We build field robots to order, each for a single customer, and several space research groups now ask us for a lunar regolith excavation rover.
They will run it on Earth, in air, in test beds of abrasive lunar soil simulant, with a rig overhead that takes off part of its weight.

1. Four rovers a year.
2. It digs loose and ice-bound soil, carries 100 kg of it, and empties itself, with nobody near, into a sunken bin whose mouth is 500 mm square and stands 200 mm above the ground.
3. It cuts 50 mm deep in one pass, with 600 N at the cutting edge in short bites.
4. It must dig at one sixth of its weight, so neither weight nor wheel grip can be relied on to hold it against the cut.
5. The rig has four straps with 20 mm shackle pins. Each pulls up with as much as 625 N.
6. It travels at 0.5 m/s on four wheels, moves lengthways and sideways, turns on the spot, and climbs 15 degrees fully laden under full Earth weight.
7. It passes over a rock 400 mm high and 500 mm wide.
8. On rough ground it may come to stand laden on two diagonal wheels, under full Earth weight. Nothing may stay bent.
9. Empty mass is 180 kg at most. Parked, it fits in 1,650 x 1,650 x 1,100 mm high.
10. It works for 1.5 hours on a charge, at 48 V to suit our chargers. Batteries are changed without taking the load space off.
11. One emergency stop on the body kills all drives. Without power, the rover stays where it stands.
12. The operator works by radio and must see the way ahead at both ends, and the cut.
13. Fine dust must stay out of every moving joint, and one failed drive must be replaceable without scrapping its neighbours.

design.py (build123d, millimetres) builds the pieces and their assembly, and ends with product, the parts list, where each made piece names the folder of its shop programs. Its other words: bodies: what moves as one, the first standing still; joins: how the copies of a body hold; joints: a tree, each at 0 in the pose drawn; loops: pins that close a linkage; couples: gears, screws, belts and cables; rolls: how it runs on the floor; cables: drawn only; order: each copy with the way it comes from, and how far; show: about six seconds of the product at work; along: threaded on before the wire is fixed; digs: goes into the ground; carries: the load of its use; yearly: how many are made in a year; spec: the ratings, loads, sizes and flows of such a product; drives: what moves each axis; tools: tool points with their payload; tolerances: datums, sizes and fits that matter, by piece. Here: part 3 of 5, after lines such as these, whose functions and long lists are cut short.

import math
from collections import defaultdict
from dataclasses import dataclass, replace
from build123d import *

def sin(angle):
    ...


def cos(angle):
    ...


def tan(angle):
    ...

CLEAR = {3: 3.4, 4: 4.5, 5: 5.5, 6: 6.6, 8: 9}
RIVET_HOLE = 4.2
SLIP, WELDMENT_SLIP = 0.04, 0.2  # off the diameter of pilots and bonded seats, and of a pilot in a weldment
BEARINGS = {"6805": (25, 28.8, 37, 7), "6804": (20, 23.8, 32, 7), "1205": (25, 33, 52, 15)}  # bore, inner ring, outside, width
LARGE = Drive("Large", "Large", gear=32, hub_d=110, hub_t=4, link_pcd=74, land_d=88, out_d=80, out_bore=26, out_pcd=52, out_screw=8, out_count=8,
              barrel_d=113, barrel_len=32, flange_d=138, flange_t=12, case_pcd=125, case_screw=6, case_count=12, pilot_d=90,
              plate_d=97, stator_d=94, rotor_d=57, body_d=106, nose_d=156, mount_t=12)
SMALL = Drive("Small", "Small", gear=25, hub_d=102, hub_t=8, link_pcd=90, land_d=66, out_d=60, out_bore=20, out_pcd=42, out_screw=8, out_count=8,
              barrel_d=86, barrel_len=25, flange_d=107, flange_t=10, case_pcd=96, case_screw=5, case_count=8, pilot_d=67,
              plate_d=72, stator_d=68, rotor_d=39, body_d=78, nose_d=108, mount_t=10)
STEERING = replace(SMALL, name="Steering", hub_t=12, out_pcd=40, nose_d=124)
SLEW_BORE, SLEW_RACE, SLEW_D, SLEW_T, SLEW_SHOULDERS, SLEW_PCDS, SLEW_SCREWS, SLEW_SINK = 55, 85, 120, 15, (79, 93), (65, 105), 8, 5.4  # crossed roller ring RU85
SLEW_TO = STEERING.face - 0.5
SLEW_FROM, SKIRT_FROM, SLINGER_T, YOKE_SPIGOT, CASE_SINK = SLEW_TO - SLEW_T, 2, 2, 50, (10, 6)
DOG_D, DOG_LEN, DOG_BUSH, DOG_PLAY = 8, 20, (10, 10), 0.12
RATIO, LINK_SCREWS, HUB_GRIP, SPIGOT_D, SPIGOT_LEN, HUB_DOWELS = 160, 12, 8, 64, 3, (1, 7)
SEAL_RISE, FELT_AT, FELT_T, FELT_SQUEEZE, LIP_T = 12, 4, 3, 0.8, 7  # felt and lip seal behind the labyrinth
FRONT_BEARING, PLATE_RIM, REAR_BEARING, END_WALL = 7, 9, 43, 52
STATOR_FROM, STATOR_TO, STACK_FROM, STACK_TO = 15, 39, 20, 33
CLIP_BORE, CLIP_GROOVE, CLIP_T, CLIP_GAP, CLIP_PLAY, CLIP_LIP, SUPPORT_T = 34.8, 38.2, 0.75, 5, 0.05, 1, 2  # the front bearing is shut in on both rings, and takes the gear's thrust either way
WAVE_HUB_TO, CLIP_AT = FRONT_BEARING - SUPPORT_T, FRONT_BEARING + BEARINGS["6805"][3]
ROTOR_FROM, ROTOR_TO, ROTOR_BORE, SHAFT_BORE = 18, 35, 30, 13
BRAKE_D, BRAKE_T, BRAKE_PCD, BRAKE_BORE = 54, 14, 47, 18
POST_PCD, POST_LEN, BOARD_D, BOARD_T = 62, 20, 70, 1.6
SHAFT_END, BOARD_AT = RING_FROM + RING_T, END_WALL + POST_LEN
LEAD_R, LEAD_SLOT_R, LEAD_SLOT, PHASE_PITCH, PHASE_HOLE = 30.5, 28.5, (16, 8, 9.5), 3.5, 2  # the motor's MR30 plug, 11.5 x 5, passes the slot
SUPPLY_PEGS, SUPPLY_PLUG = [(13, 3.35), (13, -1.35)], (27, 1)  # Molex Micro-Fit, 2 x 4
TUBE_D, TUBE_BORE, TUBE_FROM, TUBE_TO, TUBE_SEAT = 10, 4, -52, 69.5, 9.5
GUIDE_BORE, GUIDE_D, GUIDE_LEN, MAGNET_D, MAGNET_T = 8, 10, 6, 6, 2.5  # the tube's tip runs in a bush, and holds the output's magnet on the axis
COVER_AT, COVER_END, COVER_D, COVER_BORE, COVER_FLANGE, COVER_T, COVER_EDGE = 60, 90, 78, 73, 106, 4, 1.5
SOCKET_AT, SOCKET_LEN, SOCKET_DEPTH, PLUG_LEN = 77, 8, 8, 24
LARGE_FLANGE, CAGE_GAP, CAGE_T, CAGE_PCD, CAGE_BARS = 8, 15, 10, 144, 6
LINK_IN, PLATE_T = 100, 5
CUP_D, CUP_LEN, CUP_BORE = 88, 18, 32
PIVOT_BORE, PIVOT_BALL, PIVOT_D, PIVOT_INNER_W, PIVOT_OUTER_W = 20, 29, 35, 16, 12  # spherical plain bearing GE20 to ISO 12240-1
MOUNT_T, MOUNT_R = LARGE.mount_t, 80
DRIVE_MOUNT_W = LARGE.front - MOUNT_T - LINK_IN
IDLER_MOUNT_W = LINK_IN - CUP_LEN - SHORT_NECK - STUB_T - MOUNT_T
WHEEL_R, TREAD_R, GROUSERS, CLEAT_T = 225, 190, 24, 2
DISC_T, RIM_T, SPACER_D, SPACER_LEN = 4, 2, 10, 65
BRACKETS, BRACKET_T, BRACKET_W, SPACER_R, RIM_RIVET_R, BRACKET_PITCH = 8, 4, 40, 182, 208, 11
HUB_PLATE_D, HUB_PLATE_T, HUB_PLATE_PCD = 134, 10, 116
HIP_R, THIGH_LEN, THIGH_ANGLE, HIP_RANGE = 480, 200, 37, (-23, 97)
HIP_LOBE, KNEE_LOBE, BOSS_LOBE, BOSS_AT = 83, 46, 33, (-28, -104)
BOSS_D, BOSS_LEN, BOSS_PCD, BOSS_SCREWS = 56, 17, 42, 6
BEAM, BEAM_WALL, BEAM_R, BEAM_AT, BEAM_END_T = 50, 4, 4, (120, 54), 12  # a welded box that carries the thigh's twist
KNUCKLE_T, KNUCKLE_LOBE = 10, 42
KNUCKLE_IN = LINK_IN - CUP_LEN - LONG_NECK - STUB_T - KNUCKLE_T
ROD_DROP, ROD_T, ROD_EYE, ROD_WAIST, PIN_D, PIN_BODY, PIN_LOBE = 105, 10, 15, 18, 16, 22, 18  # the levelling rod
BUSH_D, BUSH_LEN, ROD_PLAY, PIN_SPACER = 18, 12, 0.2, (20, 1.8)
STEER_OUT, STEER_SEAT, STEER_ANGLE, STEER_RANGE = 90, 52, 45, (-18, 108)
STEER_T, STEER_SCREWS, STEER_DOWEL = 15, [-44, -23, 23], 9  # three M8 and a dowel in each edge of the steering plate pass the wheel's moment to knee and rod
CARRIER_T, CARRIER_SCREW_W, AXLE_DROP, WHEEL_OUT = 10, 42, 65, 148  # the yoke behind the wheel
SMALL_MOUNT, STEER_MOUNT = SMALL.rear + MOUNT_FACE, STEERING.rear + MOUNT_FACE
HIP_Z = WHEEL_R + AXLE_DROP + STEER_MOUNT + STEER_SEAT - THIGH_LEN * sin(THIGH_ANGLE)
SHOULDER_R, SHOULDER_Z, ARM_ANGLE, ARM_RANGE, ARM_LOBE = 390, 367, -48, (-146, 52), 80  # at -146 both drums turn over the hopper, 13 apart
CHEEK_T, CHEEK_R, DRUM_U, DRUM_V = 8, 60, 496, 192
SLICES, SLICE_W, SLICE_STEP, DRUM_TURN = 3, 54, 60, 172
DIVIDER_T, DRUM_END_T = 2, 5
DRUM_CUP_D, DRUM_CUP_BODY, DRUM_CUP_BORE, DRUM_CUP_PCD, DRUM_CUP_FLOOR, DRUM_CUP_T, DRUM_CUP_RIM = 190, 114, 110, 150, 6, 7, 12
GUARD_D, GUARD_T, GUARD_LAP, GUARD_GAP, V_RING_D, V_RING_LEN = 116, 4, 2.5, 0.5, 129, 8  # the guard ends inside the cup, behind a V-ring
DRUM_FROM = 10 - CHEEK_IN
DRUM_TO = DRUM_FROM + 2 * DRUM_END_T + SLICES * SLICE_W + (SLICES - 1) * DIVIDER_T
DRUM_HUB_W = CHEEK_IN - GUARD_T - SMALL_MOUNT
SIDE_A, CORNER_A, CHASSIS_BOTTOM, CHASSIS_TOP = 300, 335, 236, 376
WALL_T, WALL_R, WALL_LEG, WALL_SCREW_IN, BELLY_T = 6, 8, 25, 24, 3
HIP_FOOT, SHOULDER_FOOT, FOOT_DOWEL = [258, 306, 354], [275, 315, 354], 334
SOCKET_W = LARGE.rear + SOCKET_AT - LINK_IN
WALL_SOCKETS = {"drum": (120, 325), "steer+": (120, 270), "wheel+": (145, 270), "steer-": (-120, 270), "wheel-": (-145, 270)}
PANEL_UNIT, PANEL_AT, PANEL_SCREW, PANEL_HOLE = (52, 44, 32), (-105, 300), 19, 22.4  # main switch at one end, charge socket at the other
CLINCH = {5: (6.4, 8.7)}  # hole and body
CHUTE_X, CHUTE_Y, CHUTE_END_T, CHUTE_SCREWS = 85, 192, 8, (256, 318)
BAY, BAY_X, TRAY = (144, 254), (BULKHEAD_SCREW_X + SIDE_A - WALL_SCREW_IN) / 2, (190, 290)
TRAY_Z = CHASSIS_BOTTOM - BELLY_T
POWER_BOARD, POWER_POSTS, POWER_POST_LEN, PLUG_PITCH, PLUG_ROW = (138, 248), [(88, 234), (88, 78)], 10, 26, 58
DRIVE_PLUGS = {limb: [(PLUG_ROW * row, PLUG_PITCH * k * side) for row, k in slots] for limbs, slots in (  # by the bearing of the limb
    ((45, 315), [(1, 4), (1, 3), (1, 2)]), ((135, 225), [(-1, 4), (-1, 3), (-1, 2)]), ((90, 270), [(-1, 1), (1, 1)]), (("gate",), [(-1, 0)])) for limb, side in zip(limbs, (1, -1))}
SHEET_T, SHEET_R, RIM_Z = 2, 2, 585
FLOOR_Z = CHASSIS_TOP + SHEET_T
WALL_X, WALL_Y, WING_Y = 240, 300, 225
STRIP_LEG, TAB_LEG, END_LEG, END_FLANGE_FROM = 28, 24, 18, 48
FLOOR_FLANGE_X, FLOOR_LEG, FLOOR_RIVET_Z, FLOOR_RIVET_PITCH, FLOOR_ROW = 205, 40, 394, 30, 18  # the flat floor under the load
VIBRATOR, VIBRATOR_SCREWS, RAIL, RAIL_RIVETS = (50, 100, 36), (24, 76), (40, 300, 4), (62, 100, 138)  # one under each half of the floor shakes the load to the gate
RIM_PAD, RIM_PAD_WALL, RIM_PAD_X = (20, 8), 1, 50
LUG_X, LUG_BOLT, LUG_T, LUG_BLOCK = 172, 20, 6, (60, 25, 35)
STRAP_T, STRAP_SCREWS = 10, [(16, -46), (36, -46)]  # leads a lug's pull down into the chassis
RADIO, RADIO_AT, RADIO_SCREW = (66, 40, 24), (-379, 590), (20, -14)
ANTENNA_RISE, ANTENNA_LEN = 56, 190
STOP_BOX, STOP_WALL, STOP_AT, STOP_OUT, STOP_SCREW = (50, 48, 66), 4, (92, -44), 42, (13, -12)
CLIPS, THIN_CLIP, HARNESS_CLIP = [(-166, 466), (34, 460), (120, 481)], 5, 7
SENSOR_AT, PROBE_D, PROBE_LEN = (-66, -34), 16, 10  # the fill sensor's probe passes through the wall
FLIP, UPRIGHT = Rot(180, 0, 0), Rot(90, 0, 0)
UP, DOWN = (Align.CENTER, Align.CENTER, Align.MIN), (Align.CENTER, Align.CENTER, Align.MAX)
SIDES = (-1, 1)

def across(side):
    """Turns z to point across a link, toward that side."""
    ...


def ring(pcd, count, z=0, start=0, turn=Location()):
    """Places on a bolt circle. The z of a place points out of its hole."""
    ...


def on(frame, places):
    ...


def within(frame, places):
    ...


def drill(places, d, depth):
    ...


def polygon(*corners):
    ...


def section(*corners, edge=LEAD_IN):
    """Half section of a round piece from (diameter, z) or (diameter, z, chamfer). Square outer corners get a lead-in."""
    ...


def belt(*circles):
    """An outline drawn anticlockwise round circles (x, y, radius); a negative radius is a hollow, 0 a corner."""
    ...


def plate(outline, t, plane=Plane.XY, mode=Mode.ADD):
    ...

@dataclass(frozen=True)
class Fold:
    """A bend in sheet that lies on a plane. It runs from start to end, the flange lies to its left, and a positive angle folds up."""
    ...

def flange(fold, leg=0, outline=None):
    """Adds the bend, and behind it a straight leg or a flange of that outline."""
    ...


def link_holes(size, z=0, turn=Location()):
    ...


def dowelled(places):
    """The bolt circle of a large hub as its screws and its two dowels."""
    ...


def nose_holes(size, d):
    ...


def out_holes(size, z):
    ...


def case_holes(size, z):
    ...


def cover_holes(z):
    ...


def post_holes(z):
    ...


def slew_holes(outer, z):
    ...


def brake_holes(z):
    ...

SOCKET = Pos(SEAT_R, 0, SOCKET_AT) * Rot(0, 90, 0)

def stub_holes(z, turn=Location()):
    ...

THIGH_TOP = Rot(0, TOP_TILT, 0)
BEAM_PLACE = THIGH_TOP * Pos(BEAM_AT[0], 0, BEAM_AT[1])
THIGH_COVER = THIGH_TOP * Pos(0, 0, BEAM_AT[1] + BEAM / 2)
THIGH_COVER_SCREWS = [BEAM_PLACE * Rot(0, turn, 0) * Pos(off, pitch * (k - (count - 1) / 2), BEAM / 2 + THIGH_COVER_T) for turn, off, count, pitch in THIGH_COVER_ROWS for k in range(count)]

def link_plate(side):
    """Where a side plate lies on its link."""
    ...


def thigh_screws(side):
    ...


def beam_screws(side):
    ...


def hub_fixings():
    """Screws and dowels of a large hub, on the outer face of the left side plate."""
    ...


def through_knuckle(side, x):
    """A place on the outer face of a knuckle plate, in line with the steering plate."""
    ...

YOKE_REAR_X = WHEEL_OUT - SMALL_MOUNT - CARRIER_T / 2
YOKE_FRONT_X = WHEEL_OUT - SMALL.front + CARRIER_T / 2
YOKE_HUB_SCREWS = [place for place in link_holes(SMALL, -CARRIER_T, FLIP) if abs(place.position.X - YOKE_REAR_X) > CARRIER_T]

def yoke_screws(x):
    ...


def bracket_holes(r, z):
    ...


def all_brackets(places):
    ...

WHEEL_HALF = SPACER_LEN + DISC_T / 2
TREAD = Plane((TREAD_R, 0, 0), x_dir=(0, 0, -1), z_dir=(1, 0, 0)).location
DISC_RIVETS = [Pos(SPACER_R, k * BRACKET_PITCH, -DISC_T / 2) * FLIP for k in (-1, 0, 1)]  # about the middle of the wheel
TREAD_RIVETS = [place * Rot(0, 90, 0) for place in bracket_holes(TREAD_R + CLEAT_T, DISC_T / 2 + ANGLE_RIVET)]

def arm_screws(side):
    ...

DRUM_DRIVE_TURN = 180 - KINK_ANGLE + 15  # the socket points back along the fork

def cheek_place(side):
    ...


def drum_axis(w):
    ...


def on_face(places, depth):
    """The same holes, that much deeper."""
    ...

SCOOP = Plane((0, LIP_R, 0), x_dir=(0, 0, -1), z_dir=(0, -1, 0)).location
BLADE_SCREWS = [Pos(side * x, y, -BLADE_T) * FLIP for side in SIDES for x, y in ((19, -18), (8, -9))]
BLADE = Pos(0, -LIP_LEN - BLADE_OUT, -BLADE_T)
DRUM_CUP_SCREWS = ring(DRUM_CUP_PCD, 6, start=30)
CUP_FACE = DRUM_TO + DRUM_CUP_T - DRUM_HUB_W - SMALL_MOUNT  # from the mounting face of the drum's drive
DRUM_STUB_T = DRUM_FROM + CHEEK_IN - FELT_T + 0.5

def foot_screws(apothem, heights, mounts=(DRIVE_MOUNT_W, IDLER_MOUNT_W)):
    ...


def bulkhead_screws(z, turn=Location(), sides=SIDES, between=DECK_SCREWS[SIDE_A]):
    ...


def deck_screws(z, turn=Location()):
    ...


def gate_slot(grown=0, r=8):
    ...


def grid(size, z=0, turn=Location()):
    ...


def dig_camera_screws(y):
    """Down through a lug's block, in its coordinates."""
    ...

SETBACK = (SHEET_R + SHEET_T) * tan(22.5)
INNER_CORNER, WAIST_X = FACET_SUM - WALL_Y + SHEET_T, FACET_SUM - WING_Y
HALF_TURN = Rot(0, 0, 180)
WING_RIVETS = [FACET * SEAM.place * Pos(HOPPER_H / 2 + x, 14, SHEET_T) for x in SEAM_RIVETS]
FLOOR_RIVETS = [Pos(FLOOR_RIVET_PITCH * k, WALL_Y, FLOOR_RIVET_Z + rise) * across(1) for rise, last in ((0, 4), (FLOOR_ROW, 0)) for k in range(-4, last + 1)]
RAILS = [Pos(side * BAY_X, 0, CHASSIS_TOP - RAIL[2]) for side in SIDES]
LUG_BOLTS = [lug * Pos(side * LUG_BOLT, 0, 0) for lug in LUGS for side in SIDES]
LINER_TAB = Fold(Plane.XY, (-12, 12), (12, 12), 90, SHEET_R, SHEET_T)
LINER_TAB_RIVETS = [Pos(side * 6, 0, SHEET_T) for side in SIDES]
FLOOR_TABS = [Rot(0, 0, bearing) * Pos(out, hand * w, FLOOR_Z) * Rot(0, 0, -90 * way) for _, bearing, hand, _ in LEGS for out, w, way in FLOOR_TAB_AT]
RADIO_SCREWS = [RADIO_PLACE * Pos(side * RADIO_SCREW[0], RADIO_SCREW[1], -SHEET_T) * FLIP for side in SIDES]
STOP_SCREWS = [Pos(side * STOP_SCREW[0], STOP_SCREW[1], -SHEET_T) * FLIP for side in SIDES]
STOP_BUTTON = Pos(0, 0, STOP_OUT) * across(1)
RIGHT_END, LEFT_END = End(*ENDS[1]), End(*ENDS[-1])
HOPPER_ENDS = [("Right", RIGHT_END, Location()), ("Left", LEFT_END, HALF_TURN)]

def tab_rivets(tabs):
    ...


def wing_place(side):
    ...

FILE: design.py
def wing(end, with_radio=False):
    start = WAIST_X + SETBACK + 0.2
    with BuildPart() as part:
        plate(polygon((start, FLOOR_Z), (end.foot, FLOOR_Z), (end.lip, RIM_Z), (start, RIM_Z)), SHEET_T)
        drill(within(wing_place(1), WING_RIVETS + end.side_rivets(-1)), RIVET_HOLE, 2 * SHEET_T)
        if with_radio:
            drill(within(HALF_TURN * wing_place(1), RADIO_SCREWS), CLEAR[4], SHEET_T)
    return part.part


def make_right_wing():
    return wing(RIGHT_END)


def make_left_wing():
    return wing(LEFT_END)


def make_radio_wing():
    return wing(LEFT_END, with_radio=True)

def end_panel(end):
    (wide, bottom), narrow, relief = end.sole.start, end.cheek(1).start[0], END_FLANGE_FROM - 3
    right = [(wide, bottom), (wide, relief), (narrow - 2, relief), (narrow - 2, END_FLANGE_FROM), (narrow, END_FLANGE_FROM), (narrow, end.top)]
    with BuildPart() as part:
        plate(polygon(*right, *[(-x, y) for x, y in right[::-1]]), SHEET_T)
        flange(end.sole, 20)
        for side in SIDES:
            fold, cut = end.cheek(side), (END_LEG + SHEET_R) * tan(end.slope)
            flange(fold, outline=polygon((0, 0), (fold.length, 0), (fold.length - cut * (side < 0), END_LEG), (cut * (side > 0), END_LEG)))
        rivets = end.sole_rivets + end.side_rivets(-1) + end.side_rivets(1) + tab_rivets(end.tabs)
        drill(within(end.place, rivets), RIVET_HOLE, 2 * SHEET_T)
    return part.part


def make_right_end():
    return end_panel(RIGHT_END)


def make_left_end():
    return end_panel(LEFT_END)


def make_liner_tab():
    with BuildPart() as part:
        plate(polygon((-12, -8), (12, -8), (12, 12), (-12, 12)), SHEET_T)
        flange(LINER_TAB, outline=belt((0, 0, 0), (24, 0, 0), (21, 19, 3), (3, 19, 3)) - belt((9, 12, 3.5), (15, 12, 3.5)))
        drill(LINER_TAB_RIVETS, RIVET_HOLE, SHEET_T)
    return part.part


def rail_rivets(z):
    return [Pos(0, side * y, z) for side in SIDES for y in RAIL_RIVETS]


def make_vibrator_rail():
    """Spreads a vibrator's force along the floor."""
    with BuildPart() as part:
        with BuildSketch():
            SlotOverall(RAIL[1], RAIL[0], rotation=90)
        extrude(amount=RAIL[2])
        drill(rail_rivets(RAIL[2]), RIVET_HOLE, RAIL[2])
        drill(grid(VIBRATOR_SCREWS, RAIL[2]), CLEAR[4], RAIL[2])
    return part.part


def make_rim_pad():
    """Sits on the rim where the arm's bumper meets it."""
    with BuildPart() as part:
        with Locations((0, 0, RIM_PAD_WALL)):
            Box(RIM_PAD[0], SHEET_T + 2 * RIM_PAD_WALL, RIM_PAD[1], align=DOWN)
        fillet(part.edges().filter_by(Axis.X).group_by(Axis.Z)[-1], RIM_PAD_WALL)
        Box(RIM_PAD[0], SHEET_T, RIM_PAD[1], align=DOWN, mode=Mode.SUBTRACT)
    return part.part


def make_hopper_floor():
    bend_y, x = WALL_Y - 2 * SHEET_T - SHEET_R, FLOOR_FLANGE_X
    quarter = lambda end: [(end.foot, WING_Y + SHEET_T), (WALL_X + WALL_Y - WING_Y - SHEET_T, WING_Y + SHEET_T), (WALL_X, WALL_Y), (x + 3, WALL_Y), (x + 3, bend_y - 2), (x, bend_y - 2), (x, bend_y)]
    far = quarter(RIGHT_END) + [(-a, b) for a, b in quarter(LEFT_END)[::-1]]
    floor = Pos(0, 0, CHASSIS_TOP)
    with BuildPart() as part:
        plate(polygon(*far, *[(a, -b) for a, b in far[::-1]]), SHEET_T)
        for side in SIDES:
            flange(Fold(Plane.XY, (-side * x, side * bend_y), (side * x, side * bend_y), 90, SHEET_R, SHEET_T), FLOOR_LEG)
        for _, end, turn in HOPPER_ENDS:
            drill(within(floor, on(turn, FLOOR_RIVETS + end.sole_rivets)), RIVET_HOLE, 2 * SHEET_T)
            drill(within(floor, on(turn, LUG_BOLTS)), CLEAR[6], 2 * SHEET_T)
        drill(within(floor, tab_rivets(FLOOR_TABS)), RIVET_HOLE, 2 * SHEET_T)
        for rail in within(floor, RAILS):
            drill(on(rail, rail_rivets(RAIL[2] + SHEET_T)), RIVET_HOLE, SHEET_T)
            drill(on(rail, grid(VIBRATOR_SCREWS, RAIL[2] + SHEET_T)), CLEAR[4], SHEET_T)
        drill(deck_screws(SHEET_T) + bulkhead_screws(SHEET_T), CLEAR[5], SHEET_T)
        plate(gate_slot(), SHEET_T, mode=Mode.SUBTRACT)
    return part.part


def make_lifting_lug():
    with BuildPart() as part:
        plate(belt((0, 36, 26), (-47, -2, 8), (-47, -8, 8), (-22, -15, 4), (-12, -15, -4), (12, -15, -4), (22, -15, 4), (47, -8, 8), (47, -2, 8)), LUG_T)
        drill([Pos(0, 36, LUG_T)], 24, LUG_T)
        drill(grid((2 * LUG_BOLT, 0), LUG_T), CLEAR[6], LUG_T)
    return part.part


def make_lug_strap():
    x, z = LUG_BLOCK[0] / 2 - 4, LUG_BLOCK[1] / 2 - 4
    with BuildPart() as part:
        plate(belt((-x, z, 4), (-x, -z, 4), (*STRAP_SCREWS[0], 10), (*STRAP_SCREWS[1], 10), (x, z, 4)), STRAP_T)
        drill(grid((2 * LUG_BOLT, 0), STRAP_T) + [Pos(*at, STRAP_T) for at in STRAP_SCREWS], CLEAR[6], STRAP_T)
    return part.part


def make_lug_block():
    with BuildPart() as part:
        Box(*LUG_BLOCK, align=UP)
        drill(grid((2 * LUG_BOLT, 0), LUG_BLOCK[2]), CLEAR[6], LUG_BLOCK[2])
        drill(dig_camera_screws(LUG_BLOCK[1] / 2), CLEAR[4], LUG_BLOCK[1])
    return part.part


def make_stop_box():
    """Open below; y is up and z points away from the hopper."""
    wide, high, deep = STOP_BOX
    with BuildPart() as part:
        Box(wide, high, deep, align=(Align.CENTER, Align.MAX, Align.MIN))
        fillet(part.edges().filter_by(Axis.Y).group_by(Axis.Z)[-1], 8)
        offset(amount=-STOP_WALL, openings=part.faces().sort_by(Axis.Y)[0])
        drill([STOP_BUTTON], PANEL_HOLE, STOP_WALL)  # IEC 60947-5-1, 22 mm
        drill(on_face(STOP_SCREWS, SHEET_T), CLEAR[4], STOP_WALL)
    return part.part


def make_stop_button():
    with BuildPart() as part:
        revolve(section((0, -14), (22, -14), (22, 1), (29, 1), (29, 8), (24, 8), (24, 14), (40, 16), (40, 27), (30, 31), (0, 32)), Axis.Z)
    return part.part


def make_stop_contacts():
    with BuildPart() as part:
        with Locations((0, 0, -STOP_WALL)):
            Box(28, 28, 36, align=DOWN)
        drill([Pos(0, 0, -STOP_WALL)], 22, 14)
    return part.part


def make_radio():
    with BuildPart() as part:
        Box(*RADIO, align=UP)
        fillet(part.edges().filter_by(Axis.Z), 6)
        with Locations(*[Pos(side * 13, -RADIO[1] / 2, RADIO[2] / 2) * across(-1) for side in SIDES]):
            Cone(6.5, 4, 22, align=UP)
        drill([Pos(side * RADIO_SCREW[0], RADIO_SCREW[1], 0) * FLIP for side in SIDES], 4, 9)
        drill([ANTENNA], 6, 9)
    return part.part


ANTENNA = Pos(-10, RADIO[1] / 2, RADIO[2] / 2) * across(1)


def make_antenna():
    with BuildPart() as part:
        revolve(section((0, -7), (6, -7), (6, 0), (20, 0), (20, 22), (13, 30), (13, ANTENNA_RISE + 6, 2), (0, ANTENNA_RISE + 6)), Axis.Z)
        with Locations(Pos(0, 0, ANTENNA_RISE - 2) * Rot(0, -90, 0)):
            Cylinder(5.5, ANTENNA_LEN, align=UP)
    return part.part


def clip_eye(bore):
    return Pos(0, 0, bore / 2 + 2)


def cable_clip(bore):
    with BuildPart() as part:
        with Locations((0, 8, 0)):
            Box(20, 9, 2, align=UP)
        with Locations((0, 1, 0)):
            Box(7, 13, bore + 4, align=UP)
        drill([clip_eye(bore) * Pos(4, 0, 0) * Rot(0, 90, 0)], bore, 8)
    return part.part


def make_fill_sensor():
    with BuildPart() as part:
        Box(44, 24, 16, align=UP)
        fillet(part.edges().filter_by(Axis.Z), 5)
        Cylinder(PROBE_D / 2, PROBE_LEN, align=DOWN)
    return part.part


# ---------------------------------------------------------------- standard parts

SCREW_KINDS = {"Cap": "ISO4762", "Button": "ISO7380", "Countersunk": "ISO10642"}
CAP_HEADS, NUTS = {3: 5.5, 4: 7, 5: 8.5, 6: 10, 8: 13}, {4: (7, 5), 5: (8, 6.2), 6: (10, 7)}
WASHERS = {5: (5.3, 10, 1), 6: (6.4, 12, 1.6)}


def screw(kind, m, length):
    head = {"Cap": [(m, 0), (CAP_HEADS[m], 0), (CAP_HEADS[m], m), (0, m)],
            "Button": [(m, 0), (1.9 * m if m < 6 else 1.75 * m, 0), (1.7 * m, 0.22 * m), (m, 0.55 * m), (0, 0.55 * m)],
            "Countersunk": [(m, -0.62 * m), (2.24 * m, 0), (0, 0)]}[kind]
    with BuildPart() as part:
        revolve(section((0, -length), (m, -length), *head, edge=0), Axis.Z)
        with BuildSketch(Plane.XY.offset(head[-1][1])):
            RegularPolygon((0.4 if kind == "Cap" else 0.3) * m, 6, major_radius=False)
        extrude(amount=-0.45 * m, mode=Mode.SUBTRACT)
    return part.part


def hexagon(across_flats, height, m, stud=0):
    """A nut, or with a stud a board post."""
    with BuildPart() as part:
        with BuildSketch():
            RegularPolygon(across_flats / 2, 6, major_radius=False, rotation=30)
        extrude(amount=height)
        drill([Pos(0, 0, height)], m, 7 if stud else height)
        if stud:
            Cylinder(m / 2, stud, align=DOWN)
    return part.part


def rivet(grip):
    with BuildPart() as part:
        revolve(section((0, -grip - 2.4), (4.6, -grip - 1.6), (7, -grip), (4, -grip), (4, 0), (7, 0), (4.6, 1.6), (0, 2.4), edge=0), Axis.Z)
    return part.part


def retaining_ring():
    with BuildPart() as part:
        Cylinder(CLIP_GROOVE / 2, CLIP_T, align=UP)
        Hole(CLIP_BORE / 2)
        with Locations((CLIP_GROOVE / 2, 0)):
            Box(CLIP_GAP, CLIP_GAP, CLIP_T, align=UP, mode=Mode.SUBTRACT)
    return part.part


def bearing_ring(number, outer):
    """All but the 1205 are sealed on both sides; the seals are left out, and the row of balls is a ridge on the inner ring"""
    bore, inner, outside, width = BEARINGS[number]
    seat, race = (outside, inner + 0.1) if outer else (bore, inner)
    with BuildPart() as part:
        revolve(section((seat, 0), (race, 0), (race, width / 2 - 2), (race + (outside - bore) / 6, width / 2, 0), (race, width / 2 + 2), (race, width), (seat, width), edge=0.3), Axis.Z)
    return part.part


def pivot_ring(seat, width, ball):
    """Seals and PTFE lining are left out, and the sphere is a ridge on the inner ring"""
    middle, rim = PIVOT_INNER_W / 2, math.sqrt(ball ** 2 - width ** 2)
    front, back = middle - width / 2, middle + width / 2
    with BuildPart() as part:
        revolve(section((seat, front), (rim, front), (ball, middle), (rim, back), (seat, back), edge=0.3), Axis.Z)
    return part.part


def clinch_nut(m):
    shank, body = CLINCH[m]
    with BuildPart() as part:
        revolve(section((m, -0.9), (shank, -0.9), (shank, 0), (body, 0), (body, 2), (m, 2), edge=0), Axis.Z)
    return part.part


def set_screw(m, length):
    with BuildPart() as part:
        revolve(section((0, -length), (m, -length, 0.12 * m), (m, 0, 0), (0, 0)), Axis.Z)
        with BuildSketch():
            RegularPolygon(m / 4, 6, major_radius=False)
        extrude(amount=-0.7 * m, mode=Mode.SUBTRACT)
    return part.part


def make_gland():
    with BuildPart() as part:
        revolve(section((0, -8), (12, -8), (12, 0), (15, 0), (15, 3.5), (12, 3.5), (12, 5.5), (16.7, 5.5), (16.7, 16), (12, 22), (0, 22), edge=0), Axis.Z)
    return part.part


# ---------------------------------------------------------------- where each copy lies, and the order of assembly

PLACES, BODIES = defaultdict(list), defaultdict(list, frame=[])
JOINS, JOINTS, LOOPS, COUPLES, DRIVES, CABLES, TOOLS, TYRES, DIGGERS = [], [], [], [], [], [], [], [], []


def listed(vector):
    return [round(v, 4) for v in vector]


def spot(place, *xyz):
    return (place * Pos(*xyz)).position if xyz else place.position


def heading(place, way=(0, 0, 1)):
    return spot(place, *way) - place.position


def copy(piece, place, body):
    PLACES[piece].append(place)
    BODIES[body].append(name := f"{piece}-{len(PLACES[piece])}")
    return name


def latest(piece):
    return f"{piece}-{len(PLACES[piece])}"


def join(how, first, *others):
    JOINS.extend([first, other, how] for other in others)


class Bench:
    """A sub-assembly and its steps."""

    def __init__(self, name):
        self.name, self.steps = name, []

    def step(self, names, way, travel, then=None):
        """Pieces come from that way; `then` is a further move that leads out of a hollow."""
        if not any("put" in step for step in self.steps):
            self.steps.append({"put": names})
        elif then:
            self.steps.append({"put": names, "path": [listed(Vector(way) * travel), listed(then)]})
        else:
            self.steps.append({"put": names, "from": listed(way), "travel": travel})
        return names

    def put(self, piece, place, body, travel=40, way=(0, 0, 1)):
        return self.step([copy(piece, place, body)], heading(place, way), travel)[0]

    def put_all(self, piece, places, body, travel=20, then=None):
        ways = defaultdict(list)
        names = [copy(piece, place, body) for place in places]
        for name, place in zip(names, places):
            ways[tuple(listed(heading(place)))].append(name)
        for way, some in ways.items():
            self.step(some, way, travel, then)
        return names

    def screws(self, kind, m, length, places, body, then=None):
        return self.put_all(f"{kind} screw M{m}x{length}", places, body, length + (40 if then else 20), then)

    def dowels(self, d, length, places, body, *holders):
        """Pressed in, until their outer ends are at these places."""
        pins = self.put_all(f"Dowel {d}x{length}", on_face(places, length), body, length + 10)
        for holder in holders:
            join("press", holder, *pins)

    def rivets(self, grip, places, body, *sheets):
        """Solid rivets, upset over the outer two sheets."""
        for name in self.put_all(f"Rivet 4x{grip}", places, body):
            join("stake", name, *sheets)

    def bearing(self, number, place, housed, journalled, way, travel):
        rings = [copy(f"Bearing {number} outer ring", place, housed), copy(f"Bearing {number} inner ring", place, journalled)]
        return self.step(rings, heading(place, way), travel)

    def take(self, other, way=None, travel=0):
        self.steps.append({"group": other.name, "steps": other.steps})
        self.step(["@" + other.name], way, travel)


def cable(d, finish, *points):
    """Points are (body, position) or (body, position, direction)."""
    way = lambda k: points[k][2] if len(points[k]) > 2 else (points[k + 1][1] - points[k][1]).normalized() + (points[k][1] - points[k - 1][1]).normalized()
    CABLES.append({"d": d, "finish": finish, "through": [[p[0], listed(p[1]), listed(Vector(way(k)).normalized())] for k, p in enumerate(points)]})


def hinge(name, fixed, moving, place, way=(0, 0, 1), span=None):
    JOINTS.append({"name": name, "type": "hinge", "on": fixed, "moves": moving, "at": listed(place.position), "axis": listed(heading(place, way)), **({"range": list(span)} if span else {})})


FORWARD = (0, 0, -1)


def fit_tube(bench, piece, size, out, body):
    """A hub with the encoder's tube and magnet."""
    flange_hub = bench.put(piece, out, body)
    tube = bench.put("Encoder tube", out * Pos(0, 0, size.rear + TUBE_FROM), body, 30)
    join("glue", tube, bench.put("Output encoder magnet", out * Pos(0, 0, size.rear + TUBE_TO - MAGNET_T), body, 10))
    join("press", flange_hub, tube)
    return flange_hub


def fit_output(bench, joint, size, at, out, fixed, moving):
    """Seals and hub of a drive whose link runs on the gear's own bearing."""
    name, nose_bench, hub_bench = size.name, Bench(f"{joint} seals"), Bench(f"{joint} hub")
    carrier = nose_bench.put(f"{name} nose", at, fixed)
    nose_bench.put(f"{name} felt", at * Pos(0, 0, size.hub_t + FELT_AT), fixed)
    join("press", carrier, nose_bench.put(f"{name} lip seal", at * Pos(0, 0, size.hub_t + FELT_AT + FELT_T), fixed))
    bench.take(nose_bench, heading(at, FORWARD), 40)
    bench.put_all("Set screw M5x10", on(at, nose_holes(size, size.barrel_d - SLIP + 20)), fixed, 30)
    join("press", fit_tube(hub_bench, f"{name} hub", size, out, moving), hub_bench.put(f"{name} wear sleeve", out * Pos(0, 0, size.hub_t + 2), moving, 140))
    if size is LARGE:
        hub_bench.dowels(6, 12, on(out, dowelled(link_holes(size, -PLATE_T, FLIP))[1]), moving, latest("Large hub"))
    bench.take(hub_bench, heading(at, FORWARD), 150)
    bench.screws("Cap", size.out_screw, 20, on(out, out_holes(size, size.face - HUB_GRIP)), moving)


def fit_gear(bench, joint, size, at, out, fixed, moving, rotor):
    """A steering gear takes its pins first, on an anvil in the empty cup, and then slides over its wave generator."""
    name, way = size.name, heading(at, FORWARD)
    case, cup, wave = copy(f"{name} gear case", at, fixed), copy(f"{name} flexspline", out, moving), copy(f"{name} wave generator", at * Pos(0, 0, size.rear), rotor)
    if size is STEERING:
        gear_bench = Bench(f"{joint} gear")
        gear_bench.step([cup, case], way, 30)
        gear_bench.dowels(DOG_D, DOG_LEN, on(out, out_holes(size, size.face - DOG_LEN / 2)), moving, cup)
        bench.step([wave], way, 30)
        bench.take(gear_bench, way, 30)
    else:
        bench.step([case, cup, wave], way, 30)
    return cup, wave


def fit_slewing_ring(bench, joint, at, out, fixed, moving):
    """Nose, ring, felt and hub of a steering drive."""
    size, hub_bench = STEERING, Bench(f"{joint} hub")
    carrier = bench.put("Steering nose", at, fixed, 60, FORWARD)
    bench.screws("Cap", size.case_screw, 40, on(at, case_holes(size, SLEW_TO + CASE_SINK[1])), fixed)
    bench.step([copy("Slewing ring outer race", at, fixed), copy("Slewing ring inner race", out, moving)], heading(at, FORWARD), 40)
    bench.screws("Cap", 5, 20, on(at, slew_holes(True, SLEW_FROM + SLEW_SINK)), fixed)
    join("glue", carrier, bench.put("Steering felt", at * Pos(0, 0, SLEW_FROM - FELT_T), fixed, 20, FORWARD))
    flange_hub = fit_tube(hub_bench, "Steering hub", size, out, moving)
    join("press", flange_hub, *hub_bench.put_all("Coupling bush", [place * FLIP for place in on(out, out_holes(size, SLEW_TO - DOG_BUSH[1]))], moving))
    bench.take(hub_bench, heading(at, FORWARD), 150)
    bench.screws("Countersunk", 5, 20, on(out, slew_holes(False, 0)), moving)


def build_drive(joint, size, at, out, fixed, moving, speed, brake=True, mount_plate=None, housing=None, caged=False):
    """A joint drive without its cover. Its case stands at `at`; its output is turned as `out`."""
    frame, rotor, back = size.frame, f"{joint} rotor", at * Pos(0, 0, size.rear)
    bench, shaft_bench, plate_bench = (Bench(f"{joint} {part}") for part in ("drive", "rotor shaft", "bearing plate"))
    case = bench.put(housing or f"{frame} housing", back, fixed)
    windings = bench.put(f"{frame} stator", back, fixed, 50, FORWARD)
    bench.put("Wave washer", back * Pos(0, 0, REAR_BEARING + BEARINGS["6804"][3]), fixed, 60, FORWARD)
    shaft = shaft_bench.put("Rotor shaft", back, rotor)
    guide = shaft_bench.put("Tube bush", back * Pos(0, 0, SHAFT_END - GUIDE_LEN), rotor, 20)
    magnets = shaft_bench.put(f"{frame} rotor", back, rotor, 60)
    _, rear_inner = shaft_bench.bearing("6804", back * Pos(0, 0, REAR_BEARING), fixed, rotor, (0, 0, 1), 40)
    front_plate = plate_bench.put(f"{frame} bearing plate", back, fixed)
    front_outer, front_inner = plate_bench.bearing("6805", back * Pos(0, 0, FRONT_BEARING), fixed, rotor, (0, 0, 1), 20)
    plate_bench.put("Retaining ring", back * Pos(0, 0, CLIP_AT), fixed, 20)
    shaft_bench.take(plate_bench, heading(at, FORWARD), 30)
    shaft_bench.put("Support ring", back * Pos(0, 0, WAVE_HUB_TO), rotor, 30, FORWARD)
    bench.take(shaft_bench, heading(at, FORWARD), 80)
    cup, wave = fit_gear(bench, joint, size, at, out, fixed, moving, rotor)
    if mount_plate:
        bench.step([copy(*mount_plate, fixed)], heading(at, FORWARD), 50)
    behind = [place * FLIP for place in on(back, case_holes(size, LARGE_FLANGE))]
    if caged:
        bench.put_all("Cage spacer", behind, fixed, 60)
        bench.put("Cage ring", back * Pos(0, 0, LARGE_FLANGE + CAGE_GAP), fixed, 60)
    if size is STEERING:
        fit_slewing_ring(bench, joint, at, out, fixed, moving)
    else:
        length = 55 if caged else 40 if size is LARGE else 30 if mount_plate else 20
        bench.screws("Cap", size.case_screw, length, on(at, case_holes(size, size.front - size.mount_t * bool(mount_plate))), fixed)
        if size is LARGE and not caged:
            bench.put_all("Lock nut M6", behind, fixed, 60)
        fit_output(bench, joint, size, at, out, fixed, moving)
    if brake:
        _, brake_disc = bench.step([copy("Brake body", back, fixed), copy("Brake disc", back, rotor)], heading(at), 40)
        bench.screws("Cap", 3, 16, on(back, brake_holes(END_WALL + BRAKE_T - 4)), fixed)
        join("glue", shaft, brake_disc)
        cable(1.5, "red PVC", (fixed, spot(back * Rot(0, 0, -125), BRAKE_D / 2, 0, END_WALL + 3), heading(back, (0, -1, 0))),
              (fixed, spot(back * Rot(0, 0, -102), LEAD_R, 0, END_WALL + 4)), (fixed, spot(back, 0, -LEAD_R, BOARD_AT), heading(at)))
    motor_ring = bench.put("Motor encoder ring", back, rotor, 20)
    bench.put_all("Driver post", on(back, post_holes(END_WALL)), fixed, 40)
    bench.put("Driver board", back * Pos(0, 0, BOARD_AT), fixed, 20)
    bench.screws("Cap", 3, 6, on(back, post_holes(BOARD_AT + BOARD_T)), fixed)
    join("glue", case, windings)
    join("glue", shaft, magnets, wave, motor_ring)
    join("press", shaft, front_inner, rear_inner, guide)
    join("press", front_plate, front_outer)
    hinge(rotor, fixed, rotor, back * Pos(0, 0, ROTOR_FROM))
    COUPLES.append({"follows": rotor, "drive": joint, "ratio": -RATIO, "between": [wave, cup], "unit": True})
    rated, peak = (236, 484) if size is LARGE else (93, 191)
    DRIVES.append({"joint": joint, "by": [windings, magnets], "rated": rated, "peak": peak, "speed": speed, "brake": brake})
    for x in (-PHASE_PITCH, 0, PHASE_PITCH):
        cable(2.5, "black PTFE", (fixed, spot(back, x, LEAD_R + 1, STATOR_TO), heading(at)), (fixed, spot(back, x, LEAD_R, BOARD_AT), heading(at)))
    return bench


def close_drive(bench, size, at, body, cover="Drive cover", further=0):
    """Fits cover, socket and plug, and gives the point at which the cable arrives. A thicker mount sets the cover further back."""
    back, lid = at * Pos(0, 0, size.rear + further), Bench(f"{bench.name} cover {len(PLACES['Drive socket']) + 1}")
    lid.put(cover, back, body)
    lid.put("Drive socket", back * SOCKET, body, 10)
    bench.take(lid, heading(at), 40)
    bench.screws("Cap", 5, 12 if size is LARGE else 25 if further else 20, on(back, cover_holes(COVER_AT + COVER_T)), body)
    bench.put("Drive plug", back * SOCKET, body, 10)
    inward, (x, y) = heading(back, (-1, 0, 0)), SUPPLY_PLUG
    for finish, pin in (("red PTFE", 3), ("black PTFE", 0), ("yellow PTFE", -3)):
        loop = [(body, spot(back, a, b, COVER_END - 4.5)) for a, b in ((22, -8), (6, -14), (12, -23 - pin), (28, -13))]  # lets the cover be laid aside
        cable(2, finish, (body, spot(back * SOCKET, 0, pin, -SOCKET_DEPTH), inward), *loop, (body, spot(back, x, y + pin, BOARD_AT + BOARD_T + 2 - further), inward))
    return body, spot(back * SOCKET, 0, 0, SOCKET_LEN + PLUG_LEN), heading(back * SOCKET, FORWARD)


def fit_stub(bench, piece, place, plate_t, length, body):
    name = bench.put(piece, place, body, 10)
    bench.screws("Cap", 5, length, on(place, stub_holes(-plate_t, FLIP)), body)
    return name


def fit_cup(bench, place, body, stub_body):
    """A pivot cup with its bearing; z = 0 is its open face."""
    cup_bench = Bench(f"pivot cup {len(PLACES['Pivot cup']) + 1}")
    cup = cup_bench.put("Pivot cup", place, body)
    outer, _ = cup_bench.bearing("GE20", place, body, stub_body, FORWARD, 20)
    bench.take(cup_bench, heading(place, FORWARD), 20)
    join("press", cup, outer)


def build_large_joint(joint, kind, centre, link, moving, socket_turn, speed, span):
    """The drive of a hip or shoulder on its mount, and the idler mount that stands opposite."""
    at, out = centre * Pos(0, -LINK_IN, 0) * across(1) * Rot(0, 0, socket_turn), link * Pos(0, -LINK_IN, 0) * across(1)
    hinge(joint, "frame", moving, centre * Pos(0, -LINK_IN + LARGE.face + 9, 0), (0, 1, 0), span)
    bench = build_drive(joint, LARGE, at, out, "frame", moving, speed, mount_plate=(f"{kind} drive mount", centre * Pos(0, DRIVE_MOUNT_W + MOUNT_T, 0) * UPRIGHT),
                        caged=kind == "Shoulder")
    plug = close_drive(bench, LARGE, at, "frame")
    idler = Bench(f"{joint} idler")
    idler.put(f"{kind} idler mount", centre * Pos(0, IDLER_MOUNT_W + MOUNT_T, 0) * UPRIGHT, "frame")
    fit_stub(idler, "Short stub", centre * Pos(0, IDLER_MOUNT_W + MOUNT_T, 0) * across(1), MOUNT_T, 20, "frame")
    apothem, axis = (CORNER_A, Pos(HIP_R, 0, HIP_Z)) if kind == "Hip" else (SIDE_A, Pos(SHOULDER_R, 0, SHOULDER_Z))
    for holder, which, place in zip((bench, idler), ["drive"] + ["idler"] * (kind == "Hip"), on(centre, within(axis, on_face(foot_screws(apothem, [FOOT_DOWEL]), 1)))):
        holder.dowels(6, 12, [place], "frame", latest(f"{kind} {which} mount"))
    return bench, idler, plug


def build_wheel(name, at):
    """z = 0 is the face of the hub; the wheel lies in front of it."""
    bench, middle, rims = Bench(name), at * Pos(0, 0, -DISC_T / 2), []
    web, cleats, pitch = bench.put("Wheel disc", middle * Pos(0, 0, -DISC_T / 2), name), [], GROUSERS // BRACKETS
    for k, turn in enumerate(on(middle, ring(0, GROUSERS))):
        if k % pitch:
            angle = bench.put("Cleat angle", turn * Pos(0, 0, DISC_T / 2), name, 20)
            bench.rivets(6, on(turn, DISC_RIVETS), name, web, angle)
        cleats.append(bench.put("Tied cleat" if k % pitch else "Wheel cleat", turn * TREAD, name, 20))
        if k % pitch:
            bench.rivets(4, on(turn, TREAD_RIVETS), name, cleats[k], angle)
    for face, post, way in ((middle, "Rim spacer", 1), (middle * FLIP, "Stud spacer", -1)):
        rim = [bench.put("Rim segment", place, name, 20) for place in on(face, all_brackets([Pos(0, 0, WHEEL_HALF - RIM_T)]))]
        bench.put_all(post, on(face, all_brackets(bracket_holes(SPACER_R, DISC_T / 2))), name, 80)
        brackets = bench.put_all("Rim bracket", on(face, all_brackets([Pos(0, 0, WHEEL_HALF)])), name)
        for k, turn in enumerate(on(face, ring(0, GROUSERS))):
            outer, more = (rim, 0) if k % pitch else (brackets, BRACKET_T)
            bench.rivets(CLEAT_T + RIM_T + more, on(turn, bracket_holes(RIM_RIVET_R, WHEEL_HALF + more)), name, outer[k // pitch], cleats[way * k])
        rims += rim
        bench.screws("Button", 5, 12, on(face, all_brackets(bracket_holes(SPACER_R, WHEEL_HALF + BRACKET_T))), name)
    bench.put("Hub plate", at * Pos(0, 0, -DISC_T) * FLIP, name, 80)
    bench.screws("Cap", 5, 12, on(at, ring(HUB_PLATE_PCD, LINK_SCREWS)), name)
    TYRES.append([name, *rims])
    return bench


def build_knuckle(name, hand, knee, wheel_turn):
    """Steering drive, yoke and wheel drive, on the steering plate."""
    knuckle, yoke, wheel, steer = f"{name} knuckle", f"{name} yoke", f"{name} wheel", f"{name} steering"
    axis = knee * Pos(STEER_OUT, 0, -STEER_SEAT - STEER_MOUNT)
    steered, steer_at = axis * Rot(0, 0, hand * STEER_ANGLE), axis * HALF_TURN
    axle = steered * Pos(WHEEL_OUT, 0, -AXLE_DROP) * Rot(0, -90, 0) * Rot(0, 0, -90)
    wheel_at, wheel_out = axle * Rot(0, 0, 180 * (hand > 0)), axle * Rot(0, 0, wheel_turn)
    hinge(steer, knuckle, yoke, axis * Pos(0, 0, SLEW_FROM + SLEW_T / 2), span=sorted(-hand * end for end in STEER_RANGE))
    hinge(wheel, yoke, wheel, axle * Pos(0, 0, SMALL.face + 9))
    bench = build_drive(steer, STEERING, steer_at, steered, knuckle, yoke, 130)
    seat = Bench(f"{steer} plate")
    holder = seat.put("Steering plate", knee * Pos(STEER_OUT, 0, -STEER_SEAT), knuckle)
    seat.dowels(8, 20, [knee * through_knuckle(side, STEER_DOWEL) for side in SIDES], knuckle, holder)
    bench.take(seat, heading(axis), 40)
    steer_plug = close_drive(bench, STEERING, steer_at, knuckle, further=STEER_T - STEERING.mount_t)
    top = Bench(yoke)
    top.put("Yoke top", steered, yoke)
    top.put("Yoke rear", axle * Pos(0, 0, SMALL_MOUNT), yoke, 20, (0, -1, 0))
    top.screws("Countersunk", 5, 20, on(steered, yoke_screws(YOKE_REAR_X)), yoke)
    bench.take(top, heading(axis, FORWARD), 20)
    bench.screws("Countersunk", 5, 18, on(steered, YOKE_HUB_SCREWS), yoke)
    front = ("Yoke front", axle * Pos(0, 0, SMALL.front - CARRIER_T))
    bench.take(build_drive(wheel, SMALL, wheel_at, wheel_out, yoke, wheel, 150, mount_plate=front, housing="Wheel motor housing"), heading(axle, FORWARD), 120)
    bench.screws("Countersunk", 5, 20, on(steered, yoke_screws(YOKE_FRONT_X)), yoke)
    return bench, wheel_out, steer_plug, close_drive(bench, SMALL, wheel_at, yoke, "Wheel motor cover")


def gland_way(wall, apothem, w, z):
    """The points at which a cable enters and leaves a gland."""
    out = heading(wall, (1, 0, 0))
    return [("frame", spot(wall, apothem - 9, w, z), out), ("frame", spot(wall, apothem + 23, w, z), out)]


def socket_ends(wall, name):
    """The points at which the inner cable ends at a wall socket, and the outer one leaves its plug."""
    out, (w, z) = heading(wall, (1, 0, 0)), WALL_SOCKETS[name]
    return ("frame", spot(wall, SIDE_A - WALL_T - 2, w, z), out), ("frame", spot(wall, SIDE_A + SOCKET_LEN + PLUG_LEN, w, z), out)


def fixed(*points):
    return [("frame", Vector(*point)) for point in points]


def clip_place(frame, at, along, out):
    return frame * Plane(at, x_dir=along, z_dir=out).location


def clipped(body, place, way, bore=HARNESS_CLIP):
    """The point at which a cable passes a clip."""
    return body, spot(place * clip_eye(bore)), way


RISE, FALL = Vector(0, 0, 1), Vector(0, 0, -1)

PLUG_Z = TRAY_Z + POWER_POST_LEN + BOARD_T + 14
HARNESS, SHEATH = 6.5, "black rubber"


def board_plug(limb, k):
    return "frame", Vector(*DRIVE_PLUGS[limb][k], PLUG_Z) + Vector(BAY_X, 0, 0), RISE


def chute_clips(end):
    return [clip_place(Location(), (0, end * (CHUTE_Y + CHUTE_END_T), z), (end, 0, 0), (0, end, 0)) for z in (276, 296, 316)]


def past_chute(y, z, way=-1):
    """The points at which a cable crosses both bulkheads, from one bay to the other."""
    return [("frame", Vector(side * way * CHUTE_X, y, z), Vector(way, 0, 0)) for side in SIDES]


def wire_leg(bearing, ends):
    """From the power board to the sockets of steering and wheel, and on to the hip."""
    side = 1 if sin(bearing) > 0 else -1
    for k, end in enumerate(ends):
        _, start, _ = board_plug(bearing, k)
        if cos(bearing) > 0:
            way = fixed((238 - 8 * k, start.Y + side * 25, 304 + 14 * k), ((150, 165, 178)[k], side * (215, 228, 222)[k], 312 + 12 * k))
        else:
            before, after = past_chute(side * (216 + 9 * k), 300 + 8 * k)
            way = [*fixed((start.X - 4, start.Y + side * 40, 300 + 9 * k), (118, side * 192, 300 + 9 * k)), before, clipped("frame", chute_clips(side)[k], before[2]), after,
                   *fixed(((-116, -138, -160)[k], side * (245, 250, 228)[k], (280, 282, 330)[k]))]
        cable(HARNESS, SHEATH, board_plug(bearing, k), *way, *end)


def build_leg(name, bearing, hand, wheel_turn):
    thigh, knuckle, rod = (f"{name} {link}" for link in ("thigh", "knuckle", "rod"))
    leg = Rot(0, 0, bearing)
    centre = leg * Pos(HIP_R, 0, HIP_Z)
    link = centre * Rot(0, -THIGH_ANGLE, 0)
    knee = link * Pos(THIGH_LEN, 0, 0) * Rot(0, THIGH_ANGLE, 0)
    left, right = heading(leg, (0, -1, 0)), heading(leg, (0, 1, 0))
    bench, idler, hip_plug = build_large_joint(f"{name} hip", "Hip", centre, link, thigh, 180, 30, HIP_RANGE)
    rod_w = KNUCKLE_IN - ROD_PLAY - BUSH_LEN / 2
    hinge(f"{name} knee", thigh, knuckle, knee, (0, 1, 0), [-end for end in HIP_RANGE[::-1]])
    hinge(f"{name} rod", "frame", rod, centre * Pos(0, rod_w, -ROD_DROP), (0, 1, 0), HIP_RANGE)
    LOOPS.append({"between": [rod, knuckle], "at": listed(spot(knee, 0, rod_w, -ROD_DROP)), "axis": listed(right)})
    bench.put("Hip pin", centre * Pos(0, 0, -ROD_DROP) * across(1), "frame", 20)
    bench.screws("Cap", 8, 25, [centre * Pos(0, DRIVE_MOUNT_W, -ROD_DROP) * across(-1)], "frame")
    bench.put("Pin spacer", centre * Pos(0, 0, -ROD_DROP) * across(1), "frame", 130)
    corner, wheel_out, steer_plug, wheel_plug = build_knuckle(name, hand, knee, wheel_turn)
    cheeks, plates, steer_screws = {}, {}, {}
    for side, which in zip(SIDES, ("Left", "Right")):
        cheeks[side], plates[side], holes = Bench(f"{knuckle} {which}"), Bench(f"{thigh} {which}"), thigh_screws(side)
        cheeks[side].put(f"{which} knuckle plate", knee * Pos(0, side * (KNUCKLE_IN + KNUCKLE_T / 2) + KNUCKLE_T / 2, 0) * UPRIGHT, knuckle)
        fit_stub(cheeks[side], "Long stub", knee * Pos(0, side * (KNUCKLE_IN + KNUCKLE_T), 0) * across(side), KNUCKLE_T, 16, knuckle)
        steer_screws[side] = [knee * through_knuckle(side, x) for x in STEER_SCREWS]
        plates[side].put(f"{which} thigh plate", link * link_plate(side), thigh)
        plates[side].put("Cable boss", link * Pos(BOSS_AT[0], side * (LINK_IN - BOSS_LEN), BOSS_AT[1]) * across(side), thigh, 20, FORWARD)
        fit_cup(plates[side], link * Pos(THIGH_LEN, side * (LINK_IN - CUP_LEN), 0) * across(side), thigh, knuckle)
        if side > 0:
            fit_cup(plates[side], link * Pos(0, LINK_IN - CUP_LEN, 0) * across(1), thigh, "frame")
        plates[side].screws("Countersunk", 5, 16, on(link, holes["boss"] + holes["knee"] + holes["hip"] * (side > 0)), thigh)
    knee_clip = clip_place(knee, (24, hand * KNUCKLE_IN, -52), (0, 0, -hand), (0, -hand, 0))
    join("glue", latest("Right knuckle plate" if hand > 0 else "Left knuckle plate"), cheeks[hand].put("Harness clip", knee_clip, knuckle, 20))
    cheeks[-1].put("Knee pin", knee * Pos(0, 0, -ROD_DROP) * across(1), knuckle, 20)
    cheeks[-1].screws("Cap", 8, 25, [knee * Pos(0, -KNUCKLE_IN - KNUCKLE_T, -ROD_DROP) * across(-1)], knuckle)
    corner.take(cheeks[-1], left, 140)
    corner.screws("Countersunk", 8, 25, steer_screws[-1], knuckle)
    bench.take(plates[-1], left, 60)
    bench.screws("Countersunk", 5, 16, on(link, hub_fixings()[0]), thigh)
    bench.take(corner, right, 260)
    rod_bench, rod_place = Bench(rod), centre * Pos(0, rod_w, -ROD_DROP) * Rot(0, -THIGH_ANGLE, 0) * across(1)
    bar = rod_bench.put("Levelling rod", rod_place * Pos(0, 0, -ROD_T / 2), rod)
    join("press", bar, *rod_bench.put_all("Rod bush", [rod_place * Pos(u, 0, -BUSH_LEN / 2) for u in (0, THIGH_LEN)], rod))
    bench.take(rod_bench, right, 150)
    bench.take(cheeks[1], right, 150)
    bench.screws("Countersunk", 8, 25, steer_screws[1], knuckle)
    bench.take(idler, right, 60)
    box = Bench(f"{thigh} beam")
    beam = box.put("Thigh beam", link * BEAM_PLACE, thigh)
    ends = [box.put("Beam end", link * THIGH_TOP * Pos(0, side * (LINK_IN - BEAM_END_T / 2) + BEAM_END_T / 2, 0) * UPRIGHT, thigh, 20, (0, 0, -side)) for side in SIDES]
    join("weld", beam, *ends)  # TIG in a jig, dressed flush
    beam_clips = [clip_place(link * BEAM_PLACE, (u, hand * 60, -BEAM / 2), (0, 1, 0), (0, 0, -1)) for u in (-15, 4)]
    join("glue", beam, *box.put_all("Harness clip", beam_clips, thigh))
    bench.take(box, heading(link * THIGH_TOP), 150)
    bench.take(plates[1], right, 120)
    bench.screws("Countersunk", 6, 16, on(link, beam_screws(-1) + beam_screws(1)), thigh)
    bench.put("Thigh cover", link * THIGH_COVER, thigh, 80)
    bench.screws("Button", 4, 6, on(link, THIGH_COVER_SCREWS), thigh)

    wall, mark, inward = Rot(0, 0, bearing + 45 * hand), "-" if hand > 0 else "+", heading(leg, (0, -hand, 0))
    (steer_in, steer_out), (wheel_in, wheel_from) = (socket_ends(wall, drive + mark) for drive in ("steer", "wheel"))
    along = lambda *points: [(thigh, spot(link, u, hand * w, v)) for u, w, v in points]
    slack = lambda *points: [("frame", spot(wall, out, -hand * w, z)) for out, w, z in points]
    round_boss = lambda r, w: along(*[(BOSS_AT[0] + r * cos(a), w, BOSS_AT[1] + r * sin(a)) for a in (195, 260, 325)])
    arch = 352 if hand > 0 else 326  # lower in front of a camera
    wire_leg(bearing, [[steer_in], [wheel_in], [*gland_way(leg, CORNER_A, SOCKET_W, HIP_Z), hip_plug]])
    cable(HARNESS, SHEATH, steer_out, *slack((366, 126, 290), (378, 154, arch), (384, 194, arch - 6), (382, 210, 284)), *along((-96, 112, -40)), *round_boss(34, 94), *along((34, 92, -84), (76, 90, -36)),
          clipped(thigh, beam_clips[0], inward), *along((110, 12, -6), (128, -28, -18), (156, -28, -24)), steer_plug)
    cable(HARNESS, SHEATH, wheel_from, *slack((358, 149, 282), (368, 168, arch - 20), (372, 194, arch - 28), (376, 208, 272)), *along((-88, 110, -28)), *round_boss(40, 102), *along((40, 94, -93), (94, 86, -38)),
          clipped(thigh, beam_clips[1], inward), *along((126, 18, -8), (146, -10, -18), (178, -2, -20), (196, 32, -32)), clipped(knuckle, knee_clip, FALL),
          *[(knuckle, spot(knee, u, hand * w, v)) for u, w, v in ((23, 48, -126), (-8, 58, -178), (-34, 80, -222), (-16, 104, -244))], wheel_plug)
    return bench, leg, wheel_out


def build_drum(name, link, arm):
    """The drum with its drive and the cheek that carries it."""
    drum, axis = f"{name} drum", link * drum_axis(0) * Rot(0, 0, DRUM_TURN)
    shell, w = Bench(f"{drum} shell"), DRUM_FROM + DRUM_END_T
    wall, lips = shell.put("Drum idler end", axis * Pos(0, 0, DRUM_FROM), drum), []
    DIGGERS.append(wall)
    for k in range(SLICES):
        turned, scoops = axis * Rot(0, 0, SLICE_STEP * k), []
        for half in (Location(), HALF_TURN):
            place = turned * half * Pos(0, 0, w + SLICE_W / 2) * SCOOP
            scoops += [shell.step([copy(piece, place, drum)], heading(axis), 70)[0] for piece in ("Scoop", "Lip bar")]
            join("weld", *scoops[-2:])
            lips.append(place)
        join("weld", wall, *scoops)  # TIG: stitches along the scoops, all round the bars, dressed flush under the blades
        wall = shell.put("Drum divider" if k < SLICES - 1 else "Drum drive end", turned * Pos(0, 0, w + SLICE_W), drum, 20)
        join("weld", wall, *scoops)
        DIGGERS.extend([wall, *scoops])
        w += SLICE_W + DIVIDER_T
    for k, place in enumerate(lips):
        piece = "Wide blade" if k // 2 == SLICES - 1 else "Blade"
        DIGGERS.extend([shell.put(piece, place * BLADE, drum, 20, FORWARD), *shell.screws("Countersunk", 4, 10, on(place, BLADE_SCREWS), drum)])
    idler_stub = fit_stub(shell, "Drum stub", axis * Pos(0, 0, DRUM_FROM) * FLIP, DRUM_END_T, 12, drum)
    join("press", idler_stub, shell.put("Idler wear sleeve", axis * Pos(0, 0, DRUM_FROM - DRUM_STUB_T) * FLIP, drum))
    at, out = link * drum_axis(DRUM_HUB_W) * Rot(0, 0, DRUM_DRIVE_TURN), turned * Pos(0, 0, DRUM_HUB_W)
    hinge(drum, arm, drum, at * Pos(0, 0, SMALL.face + 9))
    bench = build_drive(drum, SMALL, at, out, arm, drum, 150)
    cup = bench.put("Drum cup", out, drum, 80, FORWARD)
    bench.screws("Cap", 5, 14, on(out, link_holes(SMALL, -DRUM_CUP_FLOOR, FLIP)), drum)
    bench.take(shell, heading(axis, FORWARD), 80)
    bench.screws("Cap", 5, 12, on(turned * Pos(0, 0, DRUM_TO + DRUM_CUP_T), DRUM_CUP_SCREWS), drum)
    guard = Bench(f"{drum} guard")
    join("press", guard.put("Drum guard", at * Pos(0, 0, SMALL_MOUNT), arm), guard.put("V-ring", at * Pos(0, 0, SMALL_MOUNT + CUP_FACE), arm, 20, FORWARD))
    bench.take(guard, heading(at), 90)
    bench.step([copy("Drive cheek", link * cheek_place(1), arm)], heading(axis), 40)
    TOOLS.append({"on": cup, "at": listed(spot(axis, 0, 0, (DRUM_FROM + DRUM_TO) / 2)), "payload_kg": 4})
    return bench, idler_stub, close_drive(bench, SMALL, at, arm, further=GUARD_T + CHEEK_T - SMALL.mount_t)


def fit_cheek(bench, link, side, arm):
    holes, pieces = arm_screws(side), ("Drive cheek", "Right arm side") if side > 0 else ("Idler cheek", "Left arm side")
    outside = lambda group: [place * FLIP for place in on_face(on(link, holes[group]), PLATE_T + CHEEK_T)]
    bench.dowels(8, 14, on_face(outside("dowels"), -1), arm, *map(latest, pieces))
    bench.screws("Countersunk", 5, 20, on(link, holes["cheek"]), arm)
    bench.put_all("Lock nut M5", outside("cheek"), arm)
